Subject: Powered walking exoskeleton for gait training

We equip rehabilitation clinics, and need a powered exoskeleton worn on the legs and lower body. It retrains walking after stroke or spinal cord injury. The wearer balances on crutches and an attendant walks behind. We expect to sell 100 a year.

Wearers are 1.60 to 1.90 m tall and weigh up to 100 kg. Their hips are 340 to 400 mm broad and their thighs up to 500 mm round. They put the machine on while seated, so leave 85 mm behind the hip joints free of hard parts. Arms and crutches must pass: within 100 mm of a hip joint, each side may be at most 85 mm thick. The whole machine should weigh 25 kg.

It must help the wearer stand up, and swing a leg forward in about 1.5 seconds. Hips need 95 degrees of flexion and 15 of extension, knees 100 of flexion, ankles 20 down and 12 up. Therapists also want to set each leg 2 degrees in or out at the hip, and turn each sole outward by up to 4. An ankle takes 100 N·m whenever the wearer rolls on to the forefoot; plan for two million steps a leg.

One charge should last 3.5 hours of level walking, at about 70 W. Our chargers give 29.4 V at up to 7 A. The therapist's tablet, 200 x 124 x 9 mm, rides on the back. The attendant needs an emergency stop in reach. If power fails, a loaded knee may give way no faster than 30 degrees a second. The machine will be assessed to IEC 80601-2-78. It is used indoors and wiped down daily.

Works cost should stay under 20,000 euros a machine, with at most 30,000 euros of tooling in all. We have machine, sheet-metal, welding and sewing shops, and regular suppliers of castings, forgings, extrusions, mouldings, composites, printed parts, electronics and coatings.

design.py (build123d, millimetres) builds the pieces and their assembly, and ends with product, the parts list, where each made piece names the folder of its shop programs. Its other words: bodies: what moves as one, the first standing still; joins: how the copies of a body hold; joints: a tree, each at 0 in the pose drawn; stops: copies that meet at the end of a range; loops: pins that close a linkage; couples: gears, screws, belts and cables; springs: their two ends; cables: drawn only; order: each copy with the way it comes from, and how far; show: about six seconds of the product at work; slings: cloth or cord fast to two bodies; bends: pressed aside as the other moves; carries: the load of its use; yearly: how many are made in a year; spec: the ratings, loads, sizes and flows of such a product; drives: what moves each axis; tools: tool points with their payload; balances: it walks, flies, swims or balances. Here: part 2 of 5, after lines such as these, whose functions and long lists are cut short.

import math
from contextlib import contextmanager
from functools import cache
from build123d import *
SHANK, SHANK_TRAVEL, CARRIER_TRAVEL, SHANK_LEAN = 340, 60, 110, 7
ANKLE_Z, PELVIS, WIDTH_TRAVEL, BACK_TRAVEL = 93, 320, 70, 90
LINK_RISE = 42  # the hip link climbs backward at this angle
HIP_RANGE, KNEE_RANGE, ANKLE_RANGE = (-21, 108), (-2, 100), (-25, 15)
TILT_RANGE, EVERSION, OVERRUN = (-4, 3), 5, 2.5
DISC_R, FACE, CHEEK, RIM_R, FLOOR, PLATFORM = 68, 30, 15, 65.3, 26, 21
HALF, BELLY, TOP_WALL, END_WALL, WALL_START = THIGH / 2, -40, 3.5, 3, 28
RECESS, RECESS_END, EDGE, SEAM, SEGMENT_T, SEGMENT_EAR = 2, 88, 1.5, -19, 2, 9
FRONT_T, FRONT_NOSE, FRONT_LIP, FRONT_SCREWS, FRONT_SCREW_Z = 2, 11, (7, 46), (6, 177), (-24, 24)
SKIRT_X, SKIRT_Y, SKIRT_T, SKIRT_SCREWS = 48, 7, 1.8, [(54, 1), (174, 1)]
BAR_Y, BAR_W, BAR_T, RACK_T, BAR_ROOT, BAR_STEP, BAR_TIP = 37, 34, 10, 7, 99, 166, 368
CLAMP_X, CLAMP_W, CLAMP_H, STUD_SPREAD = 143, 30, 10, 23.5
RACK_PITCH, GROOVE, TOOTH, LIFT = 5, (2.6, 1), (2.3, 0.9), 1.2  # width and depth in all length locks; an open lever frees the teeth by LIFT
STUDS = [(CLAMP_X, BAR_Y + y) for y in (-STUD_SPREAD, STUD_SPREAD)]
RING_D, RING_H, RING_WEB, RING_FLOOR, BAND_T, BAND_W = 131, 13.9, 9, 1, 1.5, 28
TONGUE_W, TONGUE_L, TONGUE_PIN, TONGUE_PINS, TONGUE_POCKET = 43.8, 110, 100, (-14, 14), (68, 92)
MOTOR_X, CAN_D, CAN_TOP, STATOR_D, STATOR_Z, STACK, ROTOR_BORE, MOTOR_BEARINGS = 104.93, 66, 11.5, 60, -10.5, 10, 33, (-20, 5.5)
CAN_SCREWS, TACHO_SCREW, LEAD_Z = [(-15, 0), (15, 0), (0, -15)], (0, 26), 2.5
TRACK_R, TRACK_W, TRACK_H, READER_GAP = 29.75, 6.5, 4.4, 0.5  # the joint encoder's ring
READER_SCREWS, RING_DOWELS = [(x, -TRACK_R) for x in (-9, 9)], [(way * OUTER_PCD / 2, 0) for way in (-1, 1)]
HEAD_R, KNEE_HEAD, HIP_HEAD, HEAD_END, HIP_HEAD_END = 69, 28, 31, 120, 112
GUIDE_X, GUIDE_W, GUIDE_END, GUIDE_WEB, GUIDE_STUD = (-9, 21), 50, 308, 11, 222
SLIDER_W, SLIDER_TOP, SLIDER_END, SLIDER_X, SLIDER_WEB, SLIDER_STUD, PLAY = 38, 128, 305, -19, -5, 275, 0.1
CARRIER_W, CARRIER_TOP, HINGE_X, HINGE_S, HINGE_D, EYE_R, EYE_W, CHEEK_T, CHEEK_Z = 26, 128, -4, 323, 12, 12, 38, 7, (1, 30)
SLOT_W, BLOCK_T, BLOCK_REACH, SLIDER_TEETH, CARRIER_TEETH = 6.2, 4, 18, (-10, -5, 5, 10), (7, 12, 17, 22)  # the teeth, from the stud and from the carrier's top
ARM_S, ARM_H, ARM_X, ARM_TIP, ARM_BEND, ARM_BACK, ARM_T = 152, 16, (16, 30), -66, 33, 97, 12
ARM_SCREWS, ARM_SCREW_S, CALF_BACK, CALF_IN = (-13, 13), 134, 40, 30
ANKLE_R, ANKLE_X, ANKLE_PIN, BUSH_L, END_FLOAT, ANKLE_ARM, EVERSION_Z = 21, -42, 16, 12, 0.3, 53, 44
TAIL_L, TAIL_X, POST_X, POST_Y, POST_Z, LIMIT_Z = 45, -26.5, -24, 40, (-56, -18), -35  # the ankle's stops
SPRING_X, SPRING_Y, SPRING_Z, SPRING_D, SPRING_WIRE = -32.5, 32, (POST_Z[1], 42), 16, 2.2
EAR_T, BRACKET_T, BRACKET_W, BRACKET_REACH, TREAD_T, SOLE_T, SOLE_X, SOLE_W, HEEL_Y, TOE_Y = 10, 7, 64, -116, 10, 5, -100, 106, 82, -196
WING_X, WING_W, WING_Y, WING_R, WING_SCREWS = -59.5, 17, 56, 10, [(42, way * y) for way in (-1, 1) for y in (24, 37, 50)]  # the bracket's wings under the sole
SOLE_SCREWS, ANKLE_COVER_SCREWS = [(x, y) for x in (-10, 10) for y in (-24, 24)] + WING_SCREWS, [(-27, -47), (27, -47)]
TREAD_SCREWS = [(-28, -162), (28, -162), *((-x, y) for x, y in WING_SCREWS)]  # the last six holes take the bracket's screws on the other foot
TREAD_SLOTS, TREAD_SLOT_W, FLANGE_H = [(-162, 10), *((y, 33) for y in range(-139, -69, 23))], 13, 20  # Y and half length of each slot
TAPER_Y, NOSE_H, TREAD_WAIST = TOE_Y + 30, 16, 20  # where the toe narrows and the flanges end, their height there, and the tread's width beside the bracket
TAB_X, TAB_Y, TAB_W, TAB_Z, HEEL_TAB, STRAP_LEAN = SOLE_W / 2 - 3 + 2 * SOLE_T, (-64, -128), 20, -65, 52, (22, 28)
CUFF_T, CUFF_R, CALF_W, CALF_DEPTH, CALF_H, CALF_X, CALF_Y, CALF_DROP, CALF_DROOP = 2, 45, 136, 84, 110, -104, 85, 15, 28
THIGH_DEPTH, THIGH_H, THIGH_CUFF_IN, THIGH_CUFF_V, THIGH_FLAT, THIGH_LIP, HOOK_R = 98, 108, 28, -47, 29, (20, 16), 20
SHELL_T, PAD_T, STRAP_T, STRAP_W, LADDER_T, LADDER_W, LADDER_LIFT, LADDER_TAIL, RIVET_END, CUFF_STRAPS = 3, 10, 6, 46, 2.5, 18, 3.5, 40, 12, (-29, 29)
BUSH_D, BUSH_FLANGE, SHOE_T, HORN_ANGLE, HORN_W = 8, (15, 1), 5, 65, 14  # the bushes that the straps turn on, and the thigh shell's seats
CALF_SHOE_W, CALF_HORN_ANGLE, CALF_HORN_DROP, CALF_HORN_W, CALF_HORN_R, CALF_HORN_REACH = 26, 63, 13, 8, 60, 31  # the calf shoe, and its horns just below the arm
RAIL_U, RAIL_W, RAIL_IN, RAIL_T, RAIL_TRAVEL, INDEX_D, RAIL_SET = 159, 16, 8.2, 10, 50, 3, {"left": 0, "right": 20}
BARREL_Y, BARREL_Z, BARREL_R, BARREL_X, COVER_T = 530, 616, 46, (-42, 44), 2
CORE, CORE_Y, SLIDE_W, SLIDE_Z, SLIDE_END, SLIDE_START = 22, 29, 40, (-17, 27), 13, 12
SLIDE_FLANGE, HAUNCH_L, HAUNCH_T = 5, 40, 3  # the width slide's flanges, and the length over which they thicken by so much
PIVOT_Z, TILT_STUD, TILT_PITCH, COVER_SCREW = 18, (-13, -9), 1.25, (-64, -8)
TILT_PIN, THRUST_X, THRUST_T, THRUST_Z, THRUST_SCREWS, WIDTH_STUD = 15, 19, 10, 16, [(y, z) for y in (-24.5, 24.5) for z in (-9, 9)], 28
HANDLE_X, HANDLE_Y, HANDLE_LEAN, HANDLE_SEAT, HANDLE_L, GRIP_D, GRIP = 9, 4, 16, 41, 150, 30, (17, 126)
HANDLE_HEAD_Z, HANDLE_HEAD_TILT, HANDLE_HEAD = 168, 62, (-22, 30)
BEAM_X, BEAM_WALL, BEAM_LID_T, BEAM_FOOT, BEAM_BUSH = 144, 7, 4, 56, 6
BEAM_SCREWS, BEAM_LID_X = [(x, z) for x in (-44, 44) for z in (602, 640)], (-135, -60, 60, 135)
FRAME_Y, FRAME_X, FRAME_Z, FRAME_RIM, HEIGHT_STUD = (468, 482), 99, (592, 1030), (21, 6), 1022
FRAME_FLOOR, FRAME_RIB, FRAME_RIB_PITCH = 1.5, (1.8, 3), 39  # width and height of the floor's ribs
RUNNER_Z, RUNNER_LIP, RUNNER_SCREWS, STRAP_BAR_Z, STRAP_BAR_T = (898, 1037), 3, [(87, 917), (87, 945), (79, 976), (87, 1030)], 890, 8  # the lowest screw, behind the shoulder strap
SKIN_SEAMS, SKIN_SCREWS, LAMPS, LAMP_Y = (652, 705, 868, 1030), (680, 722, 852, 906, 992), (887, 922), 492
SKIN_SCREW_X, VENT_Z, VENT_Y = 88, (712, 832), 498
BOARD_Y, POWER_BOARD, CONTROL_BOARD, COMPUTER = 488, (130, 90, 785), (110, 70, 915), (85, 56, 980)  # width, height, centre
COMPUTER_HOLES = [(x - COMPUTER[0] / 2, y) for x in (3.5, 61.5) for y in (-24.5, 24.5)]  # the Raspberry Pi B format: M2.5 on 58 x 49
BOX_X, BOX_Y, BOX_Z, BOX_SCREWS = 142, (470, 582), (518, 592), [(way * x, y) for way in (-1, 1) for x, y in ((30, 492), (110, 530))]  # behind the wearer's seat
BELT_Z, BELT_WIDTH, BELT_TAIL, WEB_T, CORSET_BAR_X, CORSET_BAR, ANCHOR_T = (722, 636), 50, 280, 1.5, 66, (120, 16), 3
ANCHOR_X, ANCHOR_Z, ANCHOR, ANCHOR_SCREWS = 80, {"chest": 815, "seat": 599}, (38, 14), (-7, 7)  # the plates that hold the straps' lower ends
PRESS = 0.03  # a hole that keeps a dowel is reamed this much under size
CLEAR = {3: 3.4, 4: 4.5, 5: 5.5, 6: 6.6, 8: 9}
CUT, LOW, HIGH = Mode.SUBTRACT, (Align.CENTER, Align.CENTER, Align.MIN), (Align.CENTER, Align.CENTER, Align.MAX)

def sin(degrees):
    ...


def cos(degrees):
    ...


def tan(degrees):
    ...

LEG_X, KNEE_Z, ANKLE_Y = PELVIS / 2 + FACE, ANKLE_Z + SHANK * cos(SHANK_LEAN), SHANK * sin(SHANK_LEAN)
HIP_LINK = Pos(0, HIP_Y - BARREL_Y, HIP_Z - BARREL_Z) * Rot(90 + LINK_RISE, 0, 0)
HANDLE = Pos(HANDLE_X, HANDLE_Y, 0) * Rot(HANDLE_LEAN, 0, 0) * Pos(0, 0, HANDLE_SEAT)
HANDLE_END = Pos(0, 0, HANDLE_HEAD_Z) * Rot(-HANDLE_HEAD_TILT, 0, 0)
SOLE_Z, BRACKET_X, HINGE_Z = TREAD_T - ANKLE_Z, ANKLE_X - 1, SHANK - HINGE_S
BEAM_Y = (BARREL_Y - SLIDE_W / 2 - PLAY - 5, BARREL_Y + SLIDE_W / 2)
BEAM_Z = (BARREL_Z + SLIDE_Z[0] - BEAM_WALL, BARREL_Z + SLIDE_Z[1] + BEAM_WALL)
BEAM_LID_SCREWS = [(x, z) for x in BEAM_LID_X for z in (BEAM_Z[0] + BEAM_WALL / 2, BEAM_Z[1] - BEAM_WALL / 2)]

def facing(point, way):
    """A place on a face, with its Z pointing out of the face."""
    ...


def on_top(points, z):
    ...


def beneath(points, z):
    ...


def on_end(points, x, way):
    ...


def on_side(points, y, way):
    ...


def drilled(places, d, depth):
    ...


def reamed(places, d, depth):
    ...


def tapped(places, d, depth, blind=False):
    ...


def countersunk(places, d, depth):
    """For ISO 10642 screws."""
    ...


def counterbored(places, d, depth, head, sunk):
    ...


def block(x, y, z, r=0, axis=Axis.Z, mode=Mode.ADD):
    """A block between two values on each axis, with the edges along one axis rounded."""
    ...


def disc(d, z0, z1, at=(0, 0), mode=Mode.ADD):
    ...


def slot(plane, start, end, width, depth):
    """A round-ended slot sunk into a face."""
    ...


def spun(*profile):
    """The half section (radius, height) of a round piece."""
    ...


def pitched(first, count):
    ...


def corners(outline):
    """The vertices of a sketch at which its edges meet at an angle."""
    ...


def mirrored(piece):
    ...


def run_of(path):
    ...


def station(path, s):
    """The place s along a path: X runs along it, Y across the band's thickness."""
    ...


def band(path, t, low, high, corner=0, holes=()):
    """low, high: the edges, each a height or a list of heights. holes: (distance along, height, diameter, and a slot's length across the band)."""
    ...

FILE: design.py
def make_joint_encoder_reader():
    low = RING_WEB + TRACK_H + READER_GAP
    with BuildPart() as reader:
        block((-13, 13), (-TRACK_R - 4.5, -TRACK_R + 4.5), (low, PLATFORM), 2)
        counterbored(beneath(READER_SCREWS, low), 3, PLATFORM, 6.2, PLATFORM - low - 3)
    return reader.part


def make_motor_encoder_reader():
    with BuildPart() as reader:
        block((-7, 7), (10.5, 30), (CAN_TOP, CAN_TOP + 2), 2)
        drilled(on_top([TACHO_SCREW], CAN_TOP + 2), CLEAR[3], 2)
    return reader.part


# ---------------------------------------------------------------- shank, ankle and foot
def link_head(place, half, end):
    """The block that takes an output ring's tongue."""
    with BuildPart() as head:
        block((-FACE, FACE), (-half, half), (-50, -end))
        with Locations(Rot(0, 90, 0)):
            Cylinder(HEAD_R, 2 * FACE, mode=CUT)
        for face in head.faces().filter_by(Axis.X):
            chamfer(face.edges(), EDGE)
        for way in (-1, 1):  # lightening slots
            slot(Plane.XY.offset(-50), (way * 22, 9 - half), (way * 22, half - 9), 10, TONGUE_PIN - 58)
    add(head.part.moved(place))


def tongue_socket(place):
    x, y = RING_H + PLAY, TONGUE_W / 2 + PLAY
    add(Solid.make_box(2 * x, 2 * y, TONGUE_L + 1, Plane((-x, -y, -TONGUE_L - 1))).moved(place), mode=CUT)
    drilled([place * p for p in on_top([(i * (x - 2.7), j * (y - 2.7)) for i in (-1, 1) for j in (-1, 1)], -60)], 8, TONGUE_L - 57)  # corner reliefs


def make_shank_guide():
    inner, outer = GUIDE_X
    with BuildPart() as guide:
        block(GUIDE_X, (-GUIDE_W / 2, GUIDE_W / 2), (2 - HEAD_END, -GUIDE_END))
        block((inner, GUIDE_WEB), (-SLIDER_W / 2 - PLAY, SLIDER_W / 2 + PLAY), (4 - SLIDER_TOP, -GUIDE_END - 20), 4.5, Axis.X, CUT)
        for way in (-1, 1):  # bevelled edges below the cuff clamp
            with Locations(Pos(outer, way * GUIDE_W / 2, -ARM_S) * Rot(0, 0, 45)):
                Box(4.2, 4.2, GUIDE_END, align=HIGH, mode=CUT)
        link_head(Location(), KNEE_HEAD, HEAD_END)
        tongue_socket(Location())
        block((ARM_X[0], outer), (-GUIDE_W, GUIDE_W), (-ARM_S - ARM_H / 2 - PLAY, -ARM_S + ARM_H / 2 + PLAY), mode=CUT)
        slot(Plane.YZ.offset(outer), (0, -GUIDE_STUD), (0, -GUIDE_STUD - SHANK_TRAVEL - BLOCK_REACH), SLOT_W, outer - GUIDE_WEB)
        rack = pitched(GUIDE_STUD + SLIDER_TEETH[0], SHANK_TRAVEL // RACK_PITCH + 5)
        for y in (-12, 12):  # lightening slots, with the rack between them
            slot(Plane.YZ.offset(GUIDE_WEB + 7.5), (y, -ARM_S - 16), (y, 7 - GUIDE_END), 6.6, 7.5)
        block((GUIDE_WEB, GUIDE_WEB + 7.5), (-12, 12), (-ARM_S - 12.7, 4 - rack[0]), 3.3, Axis.X, CUT)
        with Locations(*[(GUIDE_WEB, 0, -s) for s in rack]):
            Box(2 * GROOVE[1], 24, GROOVE[0], mode=CUT)
        for way in (-1, 1):
            drilled(on_end([(y, 16 - TONGUE_PIN) for y in TONGUE_PINS], way * FACE, way), 3, 1.6)
        pins = [(y, -TONGUE_PIN) for y in TONGUE_PINS]
        reamed(on_end(pins, FACE, 1), 8, FACE - RING_H)
        tapped(on_end(pins, -FACE, -1), 8, FACE - RING_H)
        tapped(on_end([(y, -ARM_SCREW_S) for y in ARM_SCREWS], outer, 1), 6, outer - GUIDE_WEB)
        reamed(on_end([(0, -ARM_S)], ARM_X[0], 1), 4 - PRESS, ARM_X[0] - GUIDE_WEB)
    return guide.part


def make_slot_block():
    """The oval seat of a length lock's lever; its tongue runs in the slot."""
    with BuildPart() as seat:
        with BuildSketch(), Locations((BLOCK_REACH / 2 - 2, 0)):
            SlotCenterToCenter(BLOCK_REACH, 16)
        extrude(amount=BLOCK_T)
        chamfer(seat.edges().group_by(Axis.Z)[-1], 0.5)
        with BuildSketch():
            SlotCenterPoint((BLOCK_REACH - 5, 0), (BLOCK_REACH, 0), SLOT_W - PLAY)
        extrude(amount=-4)
        drilled([Pos(0, 0, BLOCK_T)], 6.2, BLOCK_T)
    return seat.part


def make_knee_pin():
    """Locks the shank on the knee's tongue, and comes out by hand."""
    with BuildPart() as pin:
        low = -2 * FACE
        revolve(spun((0, low), (3.18, low), (3.98, low + 0.8), (3.98, low + 13), (3.1, low + 13), (3.1, low + 15.5), (3.98, low + 15.5), (3.98, 0), (6, 0), (6, 13), (8.5, 13), (9.5, 14), (9.5, 23), (8.5, 24), (0, 24)))
    return pin.part


def make_shank_slider():
    with BuildPart() as slider:
        block((SLIDER_X, GUIDE_WEB), (-SLIDER_W / 2, SLIDER_W / 2), (-SLIDER_TOP, -SLIDER_END), 5, Axis.X)
        block((SLIDER_X, SLIDER_WEB), (-CARRIER_W / 2 - PLAY, CARRIER_W / 2 + PLAY), (0, -GUIDE_END - 20), mode=CUT)
        for top, low in ((SLIDER_TOP + 4, GUIDE_STUD - 12), (GUIDE_STUD + 12, SLIDER_STUD - 7), (SLIDER_STUD + 7, SLIDER_END - 5)):  # lightening pockets
            block((SLIDER_WEB + 3, GUIDE_WEB), (3.5 - SLIDER_W / 2, SLIDER_W / 2 - 3.5), (-top, -low), 6.5, Axis.X, CUT)
        with Locations(*[(GUIDE_WEB, 0, -GUIDE_STUD - s) for s in SLIDER_TEETH]):  # teeth for the guide's rack, and the rack for the carrier's
            Box(2 * TOOTH[1], 20, TOOTH[0])
        for s in pitched(CARRIER_TOP + CARRIER_TEETH[0], CARRIER_TRAVEL // RACK_PITCH + len(CARRIER_TEETH)):
            slot(Plane.YZ.offset(SLIDER_WEB + GROOVE[1]), (-9, -s), (9, -s), *GROOVE)
        for way in (-1, 1):  # ticks of the length scale
            for k in range(5):
                z = 10 - GUIDE_STUD - 20 * k
                slot(Plane((0, way * SLIDER_W / 2, z), (1, 0, 0), (0, way, 0)), (SLIDER_X + 2, 0), (SLIDER_X + 7, 0), 1.7, 0.4)
        tapped(on_end([(0, -GUIDE_STUD), (0, -SLIDER_STUD)], GUIDE_WEB, 1), 6, GUIDE_WEB - SLIDER_WEB)
    return slider.part


def make_ankle_carrier():
    """The second stage of the shank. Its eye is wider than the bar, since the ankle's moment prises the hinge; the ankle housing meets the bevel beside it at full eversion."""
    end, knee = HINGE_S + 4.5, HINGE_S + (HINGE_X - SLIDER_X) * tan(EVERSION / 2)
    with BuildPart() as carrier:
        with BuildSketch(Plane.XZ) as section:
            Polygon((SLIDER_X, -CARRIER_TOP), (SLIDER_X, -knee), (SLIDER_X + (end - knee) * tan(EVERSION), -end), (SLIDER_WEB, -end), (SLIDER_WEB, -CARRIER_TOP), align=None)
            with Locations((HINGE_X, -HINGE_S)):
                Circle(EYE_R)
            fillet([v for v in corners(section) if v.X > SLIDER_WEB - 1 and v.Y < -SLIDER_END], 6.2)
            fillet([v for v in corners(section) if v.X > SLIDER_X + 1 and v.Y < -HINGE_S], 4.2)
        extrude(amount=EYE_W / 2, both=True)
        for way in (-1, 1):
            block((SLIDER_X, HINGE_X + EYE_R), (way * CARRIER_W / 2, way * 2 * EYE_W), (0, -SLIDER_END - 10), 10, Axis.X, CUT)
        with Locations(*[(SLIDER_WEB, 0, -CARRIER_TOP - s) for s in CARRIER_TEETH]):
            Box(2 * TOOTH[1], 18, TOOTH[0])
        slot(Plane.YZ.offset(SLIDER_WEB + 1), (0, -SLIDER_STUD), (0, CARRIER_TRAVEL + BLOCK_REACH - SLIDER_STUD), SLOT_W, SLIDER_WEB - SLIDER_X + 1)
        reamed(on_side([(HINGE_X, -HINGE_S)], EYE_W / 2, 1), HINGE_D, EYE_W)
    return carrier.part


FORK_W = EYE_W + 2 * CHEEK_T
UPRIGHT = Rot(-SHANK_LEAN, 0, 0)  # the foot's axes, seen from the shank


def make_hinge_sleeve():
    """The pin of the eversion hinge; the lever's stud screws into it, and draws its head against the fork."""
    r, length = HINGE_D / 2 - 0.015, FORK_W - 0.8
    with BuildPart() as sleeve:
        revolve(spun((0, -length), (r - 0.5, -length), (r, 0.5 - length), (r, 0), (8.5, 0), (8.5, 1.5), (7.5, 2.5), (0, 2.5)))
        drilled([Pos(0, 0, 2.5)], 8, length - 16)
        tapped(beneath([(0, 0)], -length), 6, 21)
    return sleeve.part


def flexed(angle, y, z):
    """Where a point of the foot lies on the ankle housing, at an angle of dorsiflexion."""
    return tuple((Rot(-angle, 0, 0) * Pos(0, y, z)).position)[1:]


def make_left_ankle_housing():
    """Its origin lies on the ankle axis, in the leg's mid-plane. The flanks of its tail meet the foot bracket's posts at the ends of the range."""
    (down, up), fork, low, high = ANKLE_RANGE, FORK_W / 2, *CHEEK_Z
    with BuildPart() as housing:
        with BuildSketch(Plane.YZ.offset(ANKLE_X)):
            Polygon(flexed(up, ANKLE_R, 0), flexed(down, -ANKLE_R, 0), flexed(down, -ANKLE_R, -TAIL_L), flexed(up, ANKLE_R, -TAIL_L), align=None)
        extrude(amount=TAIL_X - ANKLE_X)
        with BuildSketch(Plane.YZ.offset(ANKLE_X)) as outline:
            Circle(ANKLE_R)
            Polygon((-fork, low), (-14, -13), (14, -13), (fork, low), (fork, high), (15, high), (15, EVERSION_Z), (9, ANKLE_ARM), (-9, ANKLE_ARM), (-fork, high), align=None)
            Polygon(*[flexed(SHANK_LEAN, y, SPRING_Z[1] + z) for y, z in ((0, 0), (POST_Y, 0), (POST_Y, 9), (0, 9))], align=None)  # the return spring bears under this lug
            fillet([v for v in corners(outline) if 9.1 < abs(v.X) < fork - 1], 4.2)
        extrude(amount=SLIDER_X - ANKLE_X)
        block((POST_X, SLIDER_X), (15, 60), (high + 1, 60), 4.2, Axis.X, CUT)
        block((ANKLE_X, TAIL_X), (ANKLE_R + 1, 60), (-ANKLE_R / 2, high + 1), mode=CUT)  # room for the spring
        block((ANKLE_X, SLIDER_X - 12), (-40, 13), (HINGE_Z, 70), 4.2, Axis.X, CUT)  # room for the eversion knob
        for way in (-1, 1):
            block((SLIDER_X, HINGE_X + EYE_R), (way * (EYE_W + PLAY) / 2, way * fork), CHEEK_Z)
        fillet(housing.edges().filter_by(Axis.Y).group_by(Axis.X)[-1], 10)
        reamed(on_end([(0, 0)], ANKLE_X, -1), ANKLE_PIN + 2, SLIDER_X - ANKLE_X)
        reamed(on_side([(HINGE_X, HINGE_Z)], fork, 1), HINGE_D, FORK_W)
        tapped([UPRIGHT * p for p in beneath([(SPRING_X, SPRING_Y)], SPRING_Z[1])], 6, 9)
        tapped(on_end([(0, EVERSION_Z)], SLIDER_X - 12, -1), 8, 12)
    return housing.part


def make_right_ankle_housing():
    return mirrored(make_left_ankle_housing())


PIN_L = EAR_T + SLIDER_X + 1 + END_FLOAT - BRACKET_X


def make_ankle_pin():
    """Pressed into the foot bracket; its end washer leaves END_FLOAT to the bushes, which stand 1 apart in the housing."""
    r = ANKLE_PIN / 2
    with BuildPart() as pin:
        revolve(spun((0, -2.5), (12, -2.5), (14, -1), (14, 0), (r + 0.02, 0), (r + 0.02, EAR_T - 0.6), (r - 0.015, EAR_T), (r - 0.015, PIN_L - 0.5), (r - 0.515, PIN_L), (0, PIN_L)))
        tapped([Pos(0, 0, PIN_L)], 6, 14, blind=True)
    return pin.part


def make_end_washer():
    with BuildPart() as washer:
        disc(ANKLE_PIN + 4, 0, 3)
        drilled([Pos(0, 0, 3)], CLEAR[6], 3)
    return washer.part


POST_FOOT = [(-POST_Y, LIMIT_Z - 7), (-BRACKET_W / 2, POST_Z[0]), (BRACKET_W / 2, POST_Z[0]), (POST_Y, LIMIT_Z - 7)]
LIMIT_SCREWS = [p for way in (-1, 1) for p in on_side([((ANKLE_X + TAIL_X) / 2, LIMIT_Z)], way * POST_Y, way)]


def make_foot_bracket():
    """Its origin lies on the ankle axis. An ear for the pin, two posts that stop the housing's tail, and a flange under the sole plate."""
    inner, wall, low = BRACKET_X - EAR_T, SOLE_X + TAB_X + 0.5, SOLE_Z - BRACKET_T
    with BuildPart() as bracket:
        with BuildSketch(Plane.XZ) as section:
            Polygon((inner, ANKLE_R), (inner, POST_Z[0]), (wall, POST_Z[0]), (wall, SOLE_Z), (BRACKET_REACH, SOLE_Z), (BRACKET_REACH, low), (wall + BRACKET_T, low), (wall + BRACKET_T, POST_Z[0]),
                    (POST_X, POST_Z[0]), (POST_X, ANKLE_R), align=None)
            fillet(section.vertices().filter_by(lambda v: wall - 0.1 < v.X < POST_X - 1), 6.2)
        extrude(amount=POST_Y, both=True)
        with BuildSketch(Plane.YZ) as outline:
            Circle(ANKLE_R)
            Polygon((POST_Y, POST_Z[1]), (-POST_Y, POST_Z[1]), *POST_FOOT, align=None)
            make_hull()
            with Locations((0, POST_Z[0])):
                Rectangle(BRACKET_W, ANKLE_Z, align=(Align.CENTER, Align.MAX))
            fillet(outline.vertices().filter_by(lambda v: abs(v.Y - POST_Z[0]) < 0.1), 6.2)
        extrude(amount=BRACKET_REACH, mode=Mode.INTERSECT)
        with BuildSketch(Plane.XY.offset(low)) as wings:  # each shares the ankle's moment among three screws beside the sole's fold
            with Locations((WING_X, 0)):
                RectangleRounded(WING_W, 2 * WING_Y, 4)
                Rectangle(WING_W + 2 * (WING_R + PLAY), BRACKET_W)
            fillet([v for v in corners(wings) if abs(v.X - WING_X) < WING_W / 2 + 1], WING_R)
        extrude(amount=BRACKET_T)
        block((BRACKET_X, 0), (-2 * POST_Y, 2 * POST_Y), (POST_Z[1], 2 * ANKLE_R), mode=CUT)
        block((BRACKET_X, 0), (-ANKLE_R, ANKLE_R), (POST_Z[0] + 4.5, 0), 4.2, Axis.X, CUT)
        for way in (-1, 1):  # pockets beside a rib, and a window in the flange
            block((inner, inner + 6), (way * 4, way * (POST_Y - 10)), (POST_Z[0] + 7, POST_Z[1] - 4), 6.2, Axis.X, CUT)
        block((BRACKET_REACH + 8, wall - 22), (-14, 14), (low, SOLE_Z), 6.2, mode=CUT)
        reamed(on_end([(0, 0)], BRACKET_X, 1), ANKLE_PIN, EAR_T)
        tapped(LIMIT_SCREWS, 8, POST_Y - ANKLE_R)
        tapped(on_top([(SPRING_X, way * SPRING_Y) for way in (-1, 1)], POST_Z[1]), 6, 9.5, blind=True)
        tapped(on_end(ANKLE_COVER_SCREWS, POST_X, 1), 3, 6, blind=True)
        tapped(beneath([(SOLE_X + x, y) for x, y in SOLE_SCREWS], low), 4, BRACKET_T)
    return bracket.part


def make_ankle_cover():
    """Keeps fingers out of the ankle's stops."""
    with BuildPart() as cover:
        with BuildSketch() as outline:
            Polygon((POST_Y, -ANKLE_R - 1.5), (-POST_Y, -ANKLE_R - 1.5), *POST_FOOT, align=None)
            fillet(outline.vertices(), 3)
        extrude(amount=COVER_T)
        drilled(on_top(ANKLE_COVER_SCREWS, COVER_T), CLEAR[3], COVER_T)
    return cover.part


def sole_outline(grow=0):
    half = SOLE_W / 2 - 4 + grow
    with BuildSketch() as outline:
        Polygon((half, HEEL_Y + grow), (-half, HEEL_Y + grow), (-half, TAPER_Y), (-half + 22, TOE_Y - grow), (half - 22, TOE_Y - grow), (half, TAPER_Y), align=None)
        fillet(outline.vertices().group_by(Axis.Y)[-1], 16)
        fillet(outline.vertices().filter_by(lambda v: v.Y < 0), 14)
    return outline.sketch


def sole_flange():
    """The outline of a flange, with lobes for the straps and the heel cup: X is the sole's Y, and Y its height."""
    height = TAB_Z - SOLE_Z
    with BuildSketch() as outline:
        for grow, top in ((0, FLANGE_H), (TAB_W / 2, height)):
            with Locations((TAB_Y[1] - grow, 0)):
                Rectangle(HEEL_TAB - TAB_Y[1] + 2 * grow, top, align=Align.MIN)
        with Locations((TAPER_Y, 0)):
            Rectangle(TAB_Y[1] - TAPER_Y, NOSE_H, align=Align.MIN)
        fillet(outline.vertices().group_by(Axis.X)[0].sort_by(Axis.Y)[-1], 5)
        with Locations(*[(y, height) for y in (*TAB_Y, HEEL_TAB)]):
            Circle(TAB_W / 2)
    return outline.sketch


def make_sole_plate():
    """Both edges are folded up from the heel to the toe, on which the foot rolls off, to carry the ankle's moment."""
    with BuildPart() as plate:
        block((-TAB_X, TAB_X), (TOE_Y, HEEL_Y), (0, ANKLE_Z), 2 * SOLE_T, Axis.Y)
        block((SOLE_T - TAB_X, TAB_X - SOLE_T), (TOE_Y, HEEL_Y), (SOLE_T, ANKLE_Z), SOLE_T, Axis.Y, CUT)
        extrude(Plane.YZ * sole_flange(), amount=TAB_X, both=True, mode=Mode.INTERSECT)
        extrude(sole_outline(), amount=SOLE_T)
        for way in (-1, 1):
            tapped(on_end([(y, TAB_Z - SOLE_Z) for y in (*TAB_Y, HEEL_TAB)], way * TAB_X, way), 4, SOLE_T)
        countersunk(on_top(SOLE_SCREWS + TREAD_SCREWS, SOLE_T), 4, SOLE_T)
    return plate.part


def make_tread():
    with BuildPart() as tread:
        extrude(sole_outline(4), amount=TREAD_T / 2, both=True)
        block((TREAD_WAIST - SOLE_W / 2, SOLE_W), (-WING_Y - 1, WING_Y + 1), (-TREAD_T, TREAD_T), 2, mode=CUT)
        for y, half in TREAD_SLOTS:
            slot(Plane.XY.offset(TREAD_T / 2), (-half, y), (half, y), TREAD_SLOT_W, TREAD_T)
        drilled(on_top(TREAD_SCREWS, TREAD_T / 2), 5, TREAD_T)
    return tread.part


def u_path(width, r, depth):
    """A U from one tip to the other, on the band's middle."""
    return [depth - r, (r, 90), width - 2 * r, (r, 90), depth - r]


HEEL_PATH = u_path(2 * TAB_X + SHELL_T, 26, 50)
HEEL_CUP = dict(path=HEEL_PATH, t=SHELL_T, low=[-10, -10, 4, 8, 4, -10, -10], high=[12, 24, 42, 46, 42, 24, 12], holes=[(10, 0, 4.2), (run_of(HEEL_PATH) - 10, 0, 4.2)])


def make_heel_cup():
    return band(**HEEL_CUP)


# ---------------------------------------------------------------- cuffs and their straps
def inset(path, by):
    """The path of a band that lies inside another's bends."""
    return [(p[0] - by, p[1]) if isinstance(p, tuple) else p for p in path]


def cuff(path, height, screws, horns):
    """Shell and pad, from the outer tip. screws: along the flat back from its middle, and along the limb; horns: more screws, by their angle round the outer (-) or inner (+) bend."""
    def layer(path, t, grow, rivet, screw):
        back = run_of(path[:2]) + path[2] / 2
        holes = [(s, z, rivet) for s in (RIVET_END, run_of(path) - RIVET_END) for z in CUFF_STRAPS] + [(back + s, z, screw) for s, z in screws]
        holes += [(back + math.copysign(path[2] / 2, angle) + path[1][0] * math.radians(angle), z, screw) for angle, z in horns]
        return dict(path=path, t=t, low=-height / 2 - grow, high=height / 2 + grow, corner=12 + grow, holes=holes)
    return layer(path, CUFF_T, 0, 4.2, CLEAR[4]), layer(inset(path, (CUFF_T + PAD_T) / 2), PAD_T, 4, 10, 10)


CUFF_BEND = CUFF_R - CUFF_T / 2
CALF_SCREWS, THIGH_SCREWS = [(s, CALF_DROP) for s in (-9, 9)], [(s, z) for z in (0, *CUFF_STRAPS) for s in (-9, 9)]
CALF_HORN_SCREWS = [(way * CALF_HORN_ANGLE, CALF_DROP - CALF_HORN_DROP) for way in (-1, 1)]
CALF_SHELL, CALF_PAD = cuff(u_path(CALF_W - CUFF_T, CUFF_BEND, CALF_DEPTH - CUFF_T / 2), CALF_H, CALF_SCREWS, CALF_HORN_SCREWS)
THIGH_SHELL, THIGH_PAD = cuff([THIGH_DEPTH - CUFF_R, (CUFF_BEND, 90), THIGH_FLAT, (CUFF_BEND, THIGH_LIP[0]), THIGH_LIP[1]], THIGH_H, THIGH_SCREWS, [(-HORN_ANGLE, 0)])

WELT = dict(path=[0.3, (CUFF_R - CUFF_T - PAD_T - WEB_T / 2, 12), 0.3], t=WEB_T, low=-50, high=50)
# The thigh's padded straps start under the shell's lip, and hook round to the front.
HOOK = [2 * RIVET_END, (HOOK_R, 90 - THIGH_LIP[0])]
HOOK_AT = station(THIGH_SHELL["path"], run_of(THIGH_SHELL["path"])) * Pos(-2 * RIVET_END, -(CUFF_T + STRAP_T) / 2)
HOOK_END = (HOOK_AT * station(HOOK, run_of(HOOK))).position
# Arches of the straps: span, rise over the ladder strap's rivet, corner radius, length of the pad's free leg
ARCHES = {"Toe": (2 * TAB_X, 29, 18, 0), "Instep": (2 * TAB_X, 54, 26, 12), "Calf": (CALF_W, 100, 30, 40), "Thigh": (HOOK_END.Y + (CUFF_T - STRAP_T) / 2, 76, 30, 18)}


def make_pad_welt():
    """The tape that is bonded over a seam of a cuff's pad."""
    return band(**WELT)


def make_calf_shell():
    return band(**CALF_SHELL)


def make_calf_pad():
    return band(**CALF_PAD)


def make_thigh_shell():
    return band(**THIGH_SHELL)


def make_thigh_pad():
    return band(**THIGH_PAD)


RATCHET_RIVET = 5  # from the start of a strap's flat top


def strap_hole(kind):
    return BUSH_D + 0.2 if kind in ("Calf", "Thigh") else 4.4


def pivot_bush(length):
    """A cuff's strap turns on it, under its flange; the rivet draws it tight on the shell."""
    (d, t), r = BUSH_FLANGE, BUSH_D / 2
    with BuildPart() as bush:
        revolve(spun((2.1, -length), (r - 0.3, -length), (r, 0.3 - length), (r, 0), (d / 2, 0), (d / 2, t - 0.3), (d / 2 - 0.3, t), (2.1, t)))
    return bush.part


def make_strap_bush():
    return pivot_bush(STRAP_T)


def make_ladder_bush():
    return pivot_bush(LADDER_T)


def strap(kind):
    """A padded strap: riveted at its start, arched over the limb, and tucked under the ladder strap."""
    span, rise, r, free = ARCHES[kind]
    leg = [*HOOK, HOOK_END.X - RIVET_END + rise - r] if kind == "Thigh" else [RIVET_END + rise - r]
    path = [*leg, (r, 90), span - 2 * r, (r, 90 if free else 45), free or 2]
    return dict(path=path, t=STRAP_T, low=-STRAP_W / 2, high=STRAP_W / 2, corner=12 * bool(free), holes=[(RIVET_END, 0, strap_hole(kind)), (run_of(path[:-3]) + RATCHET_RIVET, 0, 4.4)])


def make_toe_strap():
    return band(**strap("Toe"))


def make_instep_strap():
    return band(**strap("Instep"))


def make_calf_strap():
    return band(**strap("Calf"))


def make_thigh_strap():
    return band(**strap("Thigh"))


def ladder(kind):
    """A toothed strap from the far rivet, over the padded strap and through the ratchet; the thigh's has a tail to let out."""
    span, rise, r, _ = ARCHES[kind]
    bend = r + (STRAP_T + LADDER_T) / 2
    path = [RIVET_END + rise - r + LADDER_LIFT, (bend, -90), span - 2 * r] + [(bend + LADDER_LIFT, -90), LADDER_TAIL] * (kind == "Thigh")
    teeth = int((run_of(path) - 2 * RIVET_END) / 4)
    with BuildPart() as toothed:
        add(band(path, LADDER_T, -LADDER_W / 2, LADDER_W / 2, holes=[(RIVET_END, 0, strap_hole(kind))]))
        with Locations(*[station(path, run_of(path) - 2 - 4 * k) * Pos(0, LADDER_T / 2) for k in range(teeth)]):
            Box(2, 2, LADDER_W - 3)
    return toothed.part


def make_ratchet():
    """Its origin is the rivet, on the padded strap; the ladder strap runs through it along -X, and on over the rivet."""
    with BuildPart() as body:
        block((-8, 12), (-11, 11), (0, 1), 6)
        block((8, 46), (-13, 13), (0, 10), 4)
        fillet(body.edges().group_by(Axis.Z)[-1], 2)
        block((7, 47), (-LADDER_W / 2 - 0.2, LADDER_W / 2 + 0.2), (LADDER_LIFT, LADDER_LIFT + LADDER_T + 1.1), mode=CUT)
        drilled([Pos(0, 0, 1)], 4.2, 1)
    return body.part


def make_ratchet_lever():
    with BuildPart() as lever:
        with BuildSketch(Plane.XZ) as side:
            Polygon((12, 10), (42, 10), (44, 15), (34, 18), (22, 15), (7, 16), (7, 13.5), align=None)
            fillet(side.vertices().filter_by(lambda v: v.Y > 14 and v.X > 10), 3)
        extrude(amount=11, both=True)
        block((27, 39), (-6, 6), (13, 20), 2, mode=CUT)
    return lever.part


def make_calf_arm():
    """Slides fore and aft on the shank, and carries the calf cuff behind the leg."""
    (inner, outer), end, slant = ARM_X, CALF_X - CALF_IN - 14, ARM_BACK - ARM_BEND
    with BuildPart() as arm:
        with BuildSketch() as outline:
            Polygon((inner, ARM_TIP), (outer, ARM_TIP), (outer, ARM_BEND + 3), (outer - slant - ARM_T + 3, ARM_BACK + ARM_T), (end, ARM_BACK + ARM_T), (end, ARM_BACK), (inner - slant, ARM_BACK), (inner, ARM_BEND), align=None)
            fillet(outline.vertices().filter_by(lambda v: v.Y > 0 and v.X > end), 14)
        extrude(amount=ARM_H / 2, both=True)
        chamfer(arm.edges().group_by(Axis.Z)[0] + arm.edges().group_by(Axis.Z)[-1], EDGE)
        slot(Plane.YZ.offset(inner + 4), (0, 0), (-CALF_BACK, 0), 4.1, 4)  # for the stop pin
        slot(Plane.XZ.offset(-ARM_BACK), (CALF_X, 0), (CALF_X - CALF_IN, 0), 6.2, ARM_T)
        drilled(on_side([((inner + outer) / 2, 0)], ARM_TIP, -1), 8, 20)
    return arm.part


def make_arm_clamp():
    """Rests on the guide along its upper edge, and presses the calf arm into its groove."""
    with BuildPart() as clamp:
        block((GUIDE_X[1], ARM_X[1] + 4), (-GUIDE_W / 2 + 4, GUIDE_W / 2 - 4), (11 - ARM_SCREW_S, -ARM_S - ARM_H / 2), 3, Axis.X)
        chamfer(clamp.edges().group_by(Axis.X)[-1], 2)
        block((GUIDE_X[1], ARM_X[1]), (-GUIDE_W, GUIDE_W), (-ARM_S + ARM_H / 2 + PLAY, -ARM_S - ARM_H), mode=CUT)
        block((GUIDE_X[1], GUIDE_X[1] + 0.5), (-GUIDE_W, GUIDE_W), (6 - ARM_SCREW_S, -ARM_S), mode=CUT)
        drilled(on_end([(y, -ARM_SCREW_S) for y in ARM_SCREWS], ARM_X[1] + 4, 1), CLEAR[6], ARM_X[1] + 4 - GUIDE_X[1])
    return clamp.part


def make_calf_shoe():
    """Screwed to the back of the calf shell; the arm runs in its groove. A horn holds each of the shell's bends against the straps' pull."""
    seat, flat = ARM_BACK - CALF_Y, CALF_W / 2 - CUFF_R
    back, forward = seat + 3, (Align.CENTER, Align.MAX)
    with BuildPart() as shoe:
        with BuildSketch(Plane.XZ.offset(-CALF_HORN_DROP)) as horns:
            with Locations((0, back)):
                RectangleRounded(CALF_SHOE_W + 2 * CALF_HORN_R, 2 * CALF_W, CALF_HORN_R, align=forward)
            RectangleRounded(CALF_W, 2 * CALF_W, CUFF_R, align=forward, mode=CUT)
            Rectangle(2 * CALF_W, 2 * CALF_HORN_REACH, mode=Mode.INTERSECT)
            fillet(horns.vertices().group_by(Axis.Y)[0], 2)
        extrude(amount=CALF_HORN_W / 2, both=True)
        block((-CALF_SHOE_W / 2, CALF_SHOE_W / 2), (-ARM_H / 2 - 4, CALF_HORN_DROP + CALF_HORN_W / 2), (0, back))
        block((-20, 20), (-ARM_H / 2 - PLAY, ARM_H / 2 + PLAY), (seat, 20), mode=CUT)
        tapped(on_top([(0, 0)], seat), 6, seat)
        tapped(on_top([(x, CALF_DROP - z) for x, z in CALF_SCREWS], seat), 4, seat)
        for way in (-1, 1):
            bend = Pos(way * flat, CALF_HORN_DROP, -CUFF_R) * Rot(0, way * CALF_HORN_ANGLE, 0)
            tapped([bend * facing((0, 0, CUFF_R - 0.5), (0, 0, -1))], 4, 8)
    return shoe.part


RAIL_FOOT, RAIL_TOP, RAIL_ROOF, INDEX_V = 6, DISC_R + FRONT_T, RAIL_IN + RAIL_T + PLAY + 4, 60  # the first two: the block's rear and front face
RAIL_END, THIGH_BACK = RAIL_TOP + RAIL_TRAVEL, THIGH_CUFF_IN + CUFF_R + THIGH_FLAT / 2


def make_left_cuff_block():
    """Bridges the inner thigh bar; the cuff rail slides between the two. X runs along the thigh, Z inward from its face."""
    with BuildPart() as bridge:
        block((-RAIL_U - RAIL_W / 2 - 10, 9 - CLAMP_X), (RAIL_FOOT, RAIL_TOP), (0, RAIL_ROOF), 3)
        chamfer(bridge.edges().group_by(Axis.Z)[-1], 1)
        block((-HALF, 0), (BAR_Y - BAR_W / 2 - 0.5, BAR_Y + BAR_W / 2 + 0.5), (0, BAR_T - RECESS + 1), mode=CUT)
        block((-HALF, 0), (0, SKIRT_Y + 0.5), (0, SKIRT_T + 0.5), mode=CUT)
        block((-RAIL_U - RAIL_W / 2 - PLAY, -RAIL_U + RAIL_W / 2 + PLAY), (0, 2 * DISC_R), (0, RAIL_IN + RAIL_T + PLAY), mode=CUT)
        counterbored(on_top([(-x, y) for x, y in STUDS], RAIL_ROOF), 6, RAIL_ROOF, 10.5, RAIL_ROOF - 13)
        tapped(on_end([(INDEX_V, RAIL_IN + RAIL_T / 2)], -RAIL_U - RAIL_W / 2 - 10, -1), 6, 10)
    return bridge.part


def make_right_cuff_block():
    return mirrored(make_left_cuff_block())


def make_cuff_rail():
    """X points inward from the thigh's face, Y to the front. The index knob's point enters one of its holes, and its shoulder is drawn tight on the rail. A horn holds the shell's outer bend."""
    end, middle, back = THIGH_BACK + THIGH_FLAT / 2, RAIL_IN + RAIL_T / 2, THIGH_CUFF_V - SHOE_T
    horn = Pos(THIGH_CUFF_IN + CUFF_R, THIGH_CUFF_V + CUFF_R) * Rot(0, 0, -HORN_ANGLE)
    with BuildPart() as rail:
        with BuildSketch() as outline:
            Polygon((RAIL_IN, RAIL_END), (RAIL_IN, back - RAIL_T), (end, back - RAIL_T), (end, back), (RAIL_IN + RAIL_T, back), (RAIL_IN + RAIL_T, RAIL_END), align=None)
            fillet(outline.vertices().group_by(Axis.Y)[1].sort_by(Axis.X)[0], CUFF_R)
            fillet(outline.vertices().group_by(Axis.Y)[0].sort_by(Axis.X)[0], CUFF_R + RAIL_T)
            with Locations(horn):
                Rectangle(HORN_W, CUFF_R + 1.5 * RAIL_T, align=(Align.CENTER, Align.MAX))
                Circle(CUFF_R, mode=CUT)
            fillet([v for v in corners(outline) if v.X < THIGH_CUFF_IN + 5 and v.Y < 0 and (Vector(v) - horn.position).length > CUFF_R + 1], 4.2)
        extrude(amount=RAIL_W / 2, both=True)
        drilled(on_top([(middle, v) for v in pitched(INDEX_V, RAIL_TRAVEL // RACK_PITCH + 1)], RAIL_W / 2), INDEX_D + 0.2, RAIL_W)
        reamed(on_top([(middle, RAIL_FOOT - 2)], RAIL_W / 2), 4 - PRESS, RAIL_W)
        tapped(on_side([(middle, 0)], RAIL_END, 1), 5, 8)
        tapped(on_side([(THIGH_BACK + s, 0) for s, _ in THIGH_SCREWS[:2]], back - RAIL_T, -1), 4, RAIL_T)
        tapped([horn * facing((0, 0.5 - CUFF_R, 0), (0, 1, 0))], 4, 8.5, blind=True)
    return rail.part


def make_thigh_shoe():
    """Backs the thigh shell from one strap to the other; the two middle screws go through it into the rail."""
    with BuildPart() as shoe:
        block((-13.5, 13.5), (CUFF_STRAPS[0] - 4.5, CUFF_STRAPS[1] + 4.5), (0, SHOE_T), 4)
        for way in (-1, 1):
            block((-4, 4), (way * 16, way * THIGH_H), (0, SHOE_T), 3.5, mode=CUT)
        drilled(on_top(THIGH_SCREWS[:2], SHOE_T), CLEAR[4], SHOE_T)
        tapped(on_top(THIGH_SCREWS[2:], SHOE_T), 4, SHOE_T)
    return shoe.part


# ---------------------------------------------------------------- pelvis
def in_link(y, s):
    """A point of the hip link, as Y and Z from the barrel's centre."""
    return tuple((HIP_LINK * Pos(0, y, -s)).position)[1:]


def arm_profile():
    seat = [tuple((HANDLE * Pos(0, y, 0)).position)[1:] for y in (-13, 12)]
    with BuildSketch(Plane.YZ) as profile:
        Polygon(in_link(HIP_HEAD - 4, HIP_HEAD_END - 2), in_link(4 - HIP_HEAD, HIP_HEAD_END - 2), (-66, -17), (-42, -17), (-CORE_Y, -26), (CORE_Y - 4, -26), (CORE_Y, -22), (CORE_Y, 31), seat[1], seat[0],
                (-52, 33), (-92, 28), align=None)
        fillet(profile.vertices().filter_by(lambda v: -70 < v.X < -20), 10)
    return profile.sketch


TILT_ARM = math.hypot(TILT_STUD[0], TILT_STUD[1] - PIVOT_Z)
TILT_HOLE = Pos(0, 0, PIVOT_Z) * Rot(0, sum(TILT_RANGE) / 2, 0) * facing((TILT_STUD[0], CORE_Y, TILT_STUD[1] - PIVOT_Z), (0, 1, 0))  # its rim stops the tilt both ways
ARM_WINDOW = [(-91, 13), (-77, -1), (-55, 0), (-52, -11), (-CORE_Y + 1, -16), (-CORE_Y + 1, 29), (-82, 23)]
DUCT, WIRE_HOLE = (-17, 10), (-18, -1.5)  # X and Z at which the harness leaves the width slide; X and Y at which the handle's wire enters it
WIRE_BUSH = SLIDE_FLANGE + HAUNCH_T  # the grommet lines the wire's hole right through
HIP_SCREW_L, HIP_SCREW_SUNK, CONNECTOR, CONNECTOR_AT = 40, 8, (6, 22, 14), (-14, -51, 12)


def hip_screws(x, way=-1):
    return [HIP_LINK * p for p in on_end([(y, -TONGUE_PIN) for y in TONGUE_PINS], x, way)]


def make_left_pelvis_arm():
    with BuildPart() as arm:
        extrude(arm_profile(), amount=CORE, both=True)  # the core
        for y in (2.5 - HIP_HEAD, HIP_HEAD - 2.5):  # room for the cutter behind the head
            with Locations(HIP_LINK * Pos(0, y, -HIP_HEAD_END - 4.3) * Rot(0, 90, 0)):
                Cylinder(4.3, 2 * CORE, mode=CUT)
        link_head(HIP_LINK, HIP_HEAD, HIP_HEAD_END)
        tongue_socket(HIP_LINK)
        block((-CORE, CORE), (-SLIDE_W / 2 - 2 * PLAY, SLIDE_W / 2), (SLIDE_Z[0] - 3, SLIDE_Z[1] + 3), 4.5, Axis.X, CUT)
        with BuildSketch(Plane.YZ) as window:
            Polygon(*ARM_WINDOW, align=None)
            fillet(window.vertices(), 6.2)
        extrude(amount=CORE, both=True, mode=CUT)
        block((THRUST_X, CORE), (-CORE_Y - 5, CORE_Y + 5), (-THRUST_Z - 0.2, THRUST_Z + 0.2), 4.2, Axis.X, CUT)
        counterbored(hip_screws(-FACE), 6, HIP_SCREW_SUNK, 14, HIP_SCREW_SUNK)  # shoulder screws hold the leg
        counterbored(hip_screws(HIP_SCREW_SUNK - FACE), 6, HIP_SCREW_L - 2, 8, HIP_SCREW_L)
        tapped(hip_screws(FACE, 1), 6, 2 * FACE - HIP_SCREW_SUNK - HIP_SCREW_L + 2)
        drilled([HIP_LINK * Pos(0, 0, -TONGUE_L - 1)], 17, 24)
        drilled([HIP_LINK * p for p in on_end([(way * (HIP_HEAD - 9), 10 - TONGUE_PIN) for way in (-1, 1)], FACE, 1)], 3, 1.6)
        reamed(on_side([(0, PIVOT_Z)], CORE_Y, 1), 10 - PRESS, 2 * CORE_Y + 3)
        drilled([TILT_HOLE], round(6 + TILT_ARM * math.radians(TILT_RANGE[1] - TILT_RANGE[0]), 1), CORE_Y - SLIDE_W / 2)
        block((-CORE, DUCT[0] + 4.5), (-CORE_Y - 10, 0), (DUCT[1] - 5, DUCT[1] + 5), mode=CUT)  # the harness is laid into this notch with its plugs on
        tapped([HANDLE], 16, 14)
        tapped(on_end(THRUST_SCREWS, THRUST_X, 1), 4, 9.5, blind=True)
        for way in (-1, 1):
            tapped(on_end([COVER_SCREW], way * CORE, way), 4, 10, blind=True)
    return arm.part


def make_right_pelvis_arm():
    return mirrored(make_left_pelvis_arm())


def make_left_width_slide():
    """A channel, open to the front, in which the harness lies; its flanges thicken toward the solid end."""
    start, root, half = SLIDE_START - LEG_X, -TILT_PIN / 2 - 5, (SLIDE_Z[1] - SLIDE_Z[0]) / 2 - SLIDE_FLANGE
    haunch = root - HAUNCH_L
    with BuildPart() as slide:
        block((start, SLIDE_END), (-SLIDE_W / 2, SLIDE_W / 2), SLIDE_Z)
        chamfer(slide.edges().filter_by(Axis.X), 2.5)
        for z in SLIDE_Z:  # lead-in for the beam
            with Locations(Pos(start, 0, z) * Rot(0, 45, 0)):
                Box(1.4, SLIDE_W, 1.4, mode=CUT)
        for inner, outer, floor in ((start - 20, root, 4), (start - 20, -24, 10), (start + 28, -24, SLIDE_W / 2 - 3)):
            narrow = half - HAUNCH_T * (outer - haunch) / HAUNCH_L
            with BuildSketch(Plane.XZ.offset(-floor)) as pocket:
                with Locations((0, sum(SLIDE_Z) / 2)):
                    Polygon((inner, -half), (haunch, -half), (outer, -narrow), (outer, narrow), (haunch, half), (inner, half), align=None)
                fillet(pocket.vertices().group_by(Axis.X)[0] + pocket.vertices().group_by(Axis.X)[-1], 6.5)
            extrude(amount=SLIDE_W, mode=CUT)
        reamed(on_side([(0, PIVOT_Z)], SLIDE_W / 2, 1), 10.03, SLIDE_W)
        reamed(on_side([(0, 0)], SLIDE_W / 2, 1), TILT_PIN, SLIDE_W)
        tapped(on_side([TILT_STUD], SLIDE_W / 2, 1), 6, 12, blind=True)
        tapped(on_side([(WIDTH_STUD - LEG_X, sum(SLIDE_Z) / 2)], SLIDE_W / 2, 1), 6, 10)
        drilled(on_end([(0, 0)], SLIDE_END, 1), 11, SLIDE_END + 24)
        drilled(on_top([WIRE_HOLE], SLIDE_Z[1]), 10, 12)
    return slide.part


def make_right_width_slide():
    return mirrored(make_left_width_slide())


def make_threaded_pin():
    """The nut of the tilt screw; it takes the leg's sideways moment on the arm PIVOT_Z."""
    with BuildPart() as pin:
        disc(TILT_PIN - 0.04, -TILT_PIN, TILT_PIN)
        chamfer(pin.edges().filter_by(GeomType.CIRCLE), 0.5)
        tapped(on_end([(0, 0)], TILT_PIN / 2, 1), 8, TILT_PIN)
    return pin.part


def make_thrust_plate():
    with BuildPart() as plate:
        block((-CORE_Y, CORE_Y), (-THRUST_Z, THRUST_Z), (0, THRUST_T), 4)
        drilled([Pos(0, 0, THRUST_T)], 8.2, THRUST_T)
        drilled(on_top(THRUST_SCREWS, THRUST_T), CLEAR[4], THRUST_T)
    return plate.part


def make_tilt_knob():
    """A dished cap with a bar across it, on the head of the tilt screw."""
    top = BARREL_X[1] - THRUST_X - THRUST_T
    with BuildPart() as knob:
        revolve(spun((0, 0.2), (10, 0.2), (12, 3.5), (36, 3.5), (37.5, 5), (37.5, top - 1), (36.5, top), (34, top), (30, top - 8), (0, top - 8)))
        with BuildSketch(Plane.XY.offset(top - 9)):
            SlotOverall(68, 12)
        extrude(amount=9, taper=6)
        with BuildSketch():
            RegularPolygon(6.6, 6, major_radius=False)
        extrude(amount=5.4, mode=CUT)
    return knob.part


# Sections of the arm cover's neck: centre (Y, Z), slope, width, height, corner radius
NECK = [(in_link(0, HIP_HEAD_END + 0.6), LINK_RISE, 60, 62, 5), ((-70, 7), 18, 62, 67, 14), ((-42, 7), 3, 66, 73, 20), ((-5, 1), 0, 72, 82, 24)]


@cache
def arm_skin(wall):
    with BuildPart() as skin:
        for k, (centre, slope, width, height, r) in enumerate(NECK):
            with BuildSketch(Plane((0, *centre), (1, 0, 0), (0, cos(slope), sin(slope))).offset(-0.2 * wall * (k == 0))):
                RectangleRounded(width - 2 * wall, height - 2 * wall, r - wall)
        loft()
        with BuildSketch() as half:
            with BuildLine():
                inner, outer, r = BARREL_X[0] + wall, BARREL_X[1] + wall, BARREL_R - wall
                Polyline((inner, r - 2), (inner, 0), (outer, 0), (outer, r - 5.5))
                Spline((inner, r - 2), (-5, r), (22, r - 0.6), (outer, r - 5.5))
            make_face()
        revolve(half.sketch, Axis.X)
    return skin.part


@cache
def arm_cover(way):
    """way: 1 for the outer half, -1 for the inner; they meet on the handle's axis."""
    with BuildPart() as cover:
        add(arm_skin(0))
        with Locations(HANDLE * Pos(0, 0, -8)):
            Cone(GRIP_D / 2 + 4, GRIP_D / 2 + 1, GRIP[0] + 7.7, align=LOW)
        add(arm_skin(COVER_T), mode=CUT)
        for side in (-1, 1):
            with Locations(*on_end([COVER_SCREW], side * CORE, side)):
                Cylinder(6.5, 7.6, align=LOW)
            counterbored(on_end([COVER_SCREW], side * (CORE + 14), side), 4, 14, 8, 10)
        with BuildSketch(Plane.YZ):
            add(Plane.YZ.to_local_coords(arm_profile()))
            offset(amount=0.4)
        extrude(amount=CORE, both=True, mode=CUT)
        drilled([HANDLE * Pos(0, 0, 30)], 22.6, 31)
        drilled([TILT_HOLE * Pos(0, 0, 30)], 20, 30)
        block((BARREL_X[0] - 1, -CORE), (-SLIDE_W / 2 - 1, SLIDE_W / 2 + 1), (SLIDE_Z[0] - 5, SLIDE_Z[1] + 5), 3, Axis.X, CUT)
        split(bisect_by=Plane.YZ.offset(HANDLE_X + way * 0.15), keep=Keep.TOP if way > 0 else Keep.BOTTOM)
    return cover.part


def make_left_outer_arm_cover():
    return arm_cover(1)


def make_left_inner_arm_cover():
    return arm_cover(-1)


def make_right_outer_arm_cover():
    return mirrored(arm_cover(1))


def make_right_inner_arm_cover():
    return mirrored(arm_cover(-1))


def make_handle_post():
    with BuildPart() as post:
        revolve(spun((4, -8.5), (7.4, -8.5), (8, -7.9), (8, -2), (7.3, -2), (7.3, 0), (11, 0), (11, HANDLE_L - 1), (10, HANDLE_L), (9, HANDLE_L), (9, 20), (4, 18.18)))
    return post.part


def make_grip():
    with BuildPart() as grip:
        disc(GRIP_D, *GRIP)
        fillet(grip.edges().filter_by(GeomType.CIRCLE), 1.5)
        disc(22, *GRIP, mode=CUT)
    return grip.part


def make_handle_head():
    """An elbow on the handle's top, with a button in its rear end."""
    front, rear = HANDLE_HEAD
    with BuildPart() as head:
        with Locations(HANDLE_END * Pos(0, 0, front)):
            Cylinder(18, rear - front, align=LOW)
        fillet(head.edges().filter_by(GeomType.CIRCLE).sort_by(Axis.Y)[0], 12)
        fillet(head.edges().filter_by(GeomType.CIRCLE).sort_by(Axis.Y)[-1], 3)
        disc(GRIP_D + 2, GRIP[1], HANDLE_HEAD_Z)
        disc(22.2, GRIP[1], HANDLE_L, mode=CUT)
        disc(10, HANDLE_L, HANDLE_HEAD_Z, mode=CUT)
        drilled([HANDLE_END * Pos(0, 0, rear)], 15, 44)
        drilled([HANDLE_END * Pos(0, 0, rear)], 20, 12)
    return head.part


def make_pelvis_beam():
    """A channel for both width slides, open to the rear, with a foot for the back frame."""
    front, rear = BEAM_Y
    with BuildPart() as beam:
        block((-BEAM_X, BEAM_X), BEAM_Y, BEAM_Z)
        block((-BEAM_FOOT, BEAM_FOOT), (FRAME_Y[1], front), BEAM_Z)
        block((-2 * BEAM_X, 2 * BEAM_X), (front + 5, rear), (BARREL_Z + SLIDE_Z[0] - PLAY, BARREL_Z + SLIDE_Z[1] + PLAY), mode=CUT)
        block((18 - BEAM_FOOT, BEAM_FOOT - 18), (FRAME_Y[1], front), (BEAM_Z[0] + 10, BEAM_Z[1] - 5), 8.5, Axis.Y, CUT)  # lightening pockets
        for way in (-1, 1):
            block((0, way * (BEAM_FOOT - 4)), (FRAME_Y[1], front), (BEAM_Z[0] + 17, BEAM_Z[1] - 17), 8.5, Axis.Y, CUT)
            block((way * (BEAM_FOOT + 4), way * (BEAM_X - 10)), (front, front + 2.5), (BEAM_Z[0] + 4, BEAM_Z[1] - 4), 8.5, Axis.Y, CUT)
            block((way * 16, way * 100), (front + 5, rear - 13), (BEAM_Z[0], BEAM_Z[0] + 3.5), 8.5, mode=CUT)
        tapped(on_side(BEAM_SCREWS, FRAME_Y[1], -1), 6, 14, blind=True)
        tapped(on_side(BEAM_LID_SCREWS, rear, 1), 4, 9.5, blind=True)
        tapped(beneath(BOX_SCREWS[::2], BEAM_Z[0]), 4, 10)
        tapped(beneath(BOX_SCREWS[1::2], BEAM_Z[0]), 4, BEAM_WALL)
        drilled([Pos(0, BARREL_Y - 5, BEAM_Z[1])], 22, BEAM_Z[1] - BEAM_Z[0])  # for the harnesses and the battery leads
    return beam.part


def make_beam_lid():
    with BuildPart() as lid:
        block((-BEAM_X, BEAM_X), BEAM_Z, (0, BEAM_LID_T), 2)
        for way in (-1, 1):
            z = BARREL_Z + sum(SLIDE_Z) / 2
            slot(Plane.XY.offset(BEAM_LID_T), (way * WIDTH_STUD, z), (way * (WIDTH_STUD + WIDTH_TRAVEL), z), 6.2, BEAM_LID_T)
        drilled(on_top(BEAM_LID_SCREWS, BEAM_LID_T), CLEAR[4], BEAM_LID_T)
    return lid.part


# ---------------------------------------------------------------- back
def board_holes(width, height, _):
    return [(i * (width / 2 - 4), j * (height / 2 - 4)) for i in (-1, 1) for j in (-1, 1)]


BOARD_POSTS = [(x, sizes[2] + z) for sizes in (POWER_BOARD, CONTROL_BOARD) for x, z in board_holes(*sizes)]
COMPUTER_POSTS = [(x, COMPUTER[2] + z) for x, z in COMPUTER_HOLES]
SKIN_POINTS = [(way * SKIN_SCREW_X, z) for z in SKIN_SCREWS for way in (-1, 1)]
CORSET_POINTS = [(way * CORSET_BAR_X, z) for way in (1, -1) for z in BELT_Z]
ANCHOR_POINTS = [(way * ANCHOR_X + x, z) for way in (1, -1) for x in ANCHOR_SCREWS for z in ANCHOR_Z.values()]


def make_back_frame():
    """Its rims take both hips' moment from the runners, and widen with it toward the beam."""
    front, rear = FRAME_Y
    rim = [(FRAME_X - FRAME_RIM[0], SKIN_SEAMS[0] + 12), (FRAME_X - FRAME_RIM[1], SKIN_SCREWS[-1]), (FRAME_X - FRAME_RIM[1], FRAME_Z[1] - 5)]
    with BuildPart() as frame:
        block((-FRAME_X, FRAME_X), FRAME_Y, FRAME_Z, 8, Axis.Y)
        with BuildSketch(Plane.XZ.offset(-rear)) as tray:  # pocketed from behind, round the screw bosses
            Polygon(*rim, *[(-x, z) for x, z in rim[::-1]], align=None)
            for way in (-1, 1):
                with Locations((way * (FRAME_X + BEAM_FOOT - 5) / 2, (ANCHOR_Z["seat"] + BELT_Z[1]) / 2)):
                    Rectangle(FRAME_X - BEAM_FOOT - 3, BELT_Z[1] - ANCHOR_Z["seat"] - 10)
                with Locations((way * FRAME_X, HEIGHT_STUD)):
                    Rectangle(32, 16, mode=CUT)
                for x, z in ((ANCHOR_X + ANCHOR_SCREWS[0], ANCHOR_Z["chest"]), (CORSET_BAR_X, BELT_Z[0])):
                    SlotCenterPoint((way * FRAME_X, z), (way * x, z), 9, mode=CUT)
            with Locations(*BOARD_POSTS):
                Circle(4.5, mode=CUT)
            with Locations(*COMPUTER_POSTS):
                Circle(3.5, mode=CUT)
            with Locations(*SKIN_POINTS):
                Circle(6.5, mode=CUT)
            fillet([v for v in corners(tray) if abs(v.Y - rim[0][1]) < 0.1], 20)
            fillet(corners(tray), 3.2)
        extrude(amount=rear - front - FRAME_FLOOR - FRAME_RIB[1], mode=CUT)
        with BuildSketch(Plane.XZ.offset(-rear)) as cells:  # low ribs steady the floor; they end under the neutral plane, where the bending stress is least
            add(tray.sketch_local)
            with Locations((0, FRAME_Z[1])), GridLocations(FRAME_RIB_PITCH, 0, 3, 1):
                Rectangle(FRAME_RIB[0], FRAME_Z[1] - SKIN_SEAMS[0], align=(Align.CENTER, Align.MAX), mode=CUT)
            fillet(corners(cells), 3.2)
        extrude(amount=rear - front - FRAME_FLOOR, mode=CUT)
        for way in (-1, 1):
            block((way * (FRAME_X - RUNNER_LIP), way * (FRAME_X + 20)), (rear - RUNNER_LIP, rear), (RUNNER_Z[0] - 10, FRAME_Z[1] + 20), 8.5, Axis.Y, CUT)  # for the runner's lip
            tapped(on_end([(sum(FRAME_Y) / 2, HEIGHT_STUD)], way * FRAME_X, way), 6, 11, blind=True)
        block((-28, 28), FRAME_Y, (FRAME_Z[0] + 4, SKIN_SEAMS[0] + 5), 8.5, Axis.Y, CUT)
        counterbored(on_side(BEAM_SCREWS, front, -1), 6, rear - front, 11, 6.5)
        counterbored(on_side(SKIN_POINTS, front, -1), 3, rear - front, 6.5, 6)
        tapped(on_side(BOARD_POSTS, rear, 1), 3, 7, blind=True)
        tapped(on_side(COMPUTER_POSTS, rear, 1), 2.5, 7, blind=True)
        tapped(on_side(CORSET_POINTS, front, -1), 5, rear - front)
        tapped(on_side(ANCHOR_POINTS, front, -1), 4, rear - front)
    return frame.part


BELT_MIDDLE = sum(BELT_Z) / 2
RUNNER_POINTS = [(way * x, z) for way in (1, -1) for x, z in RUNNER_SCREWS]
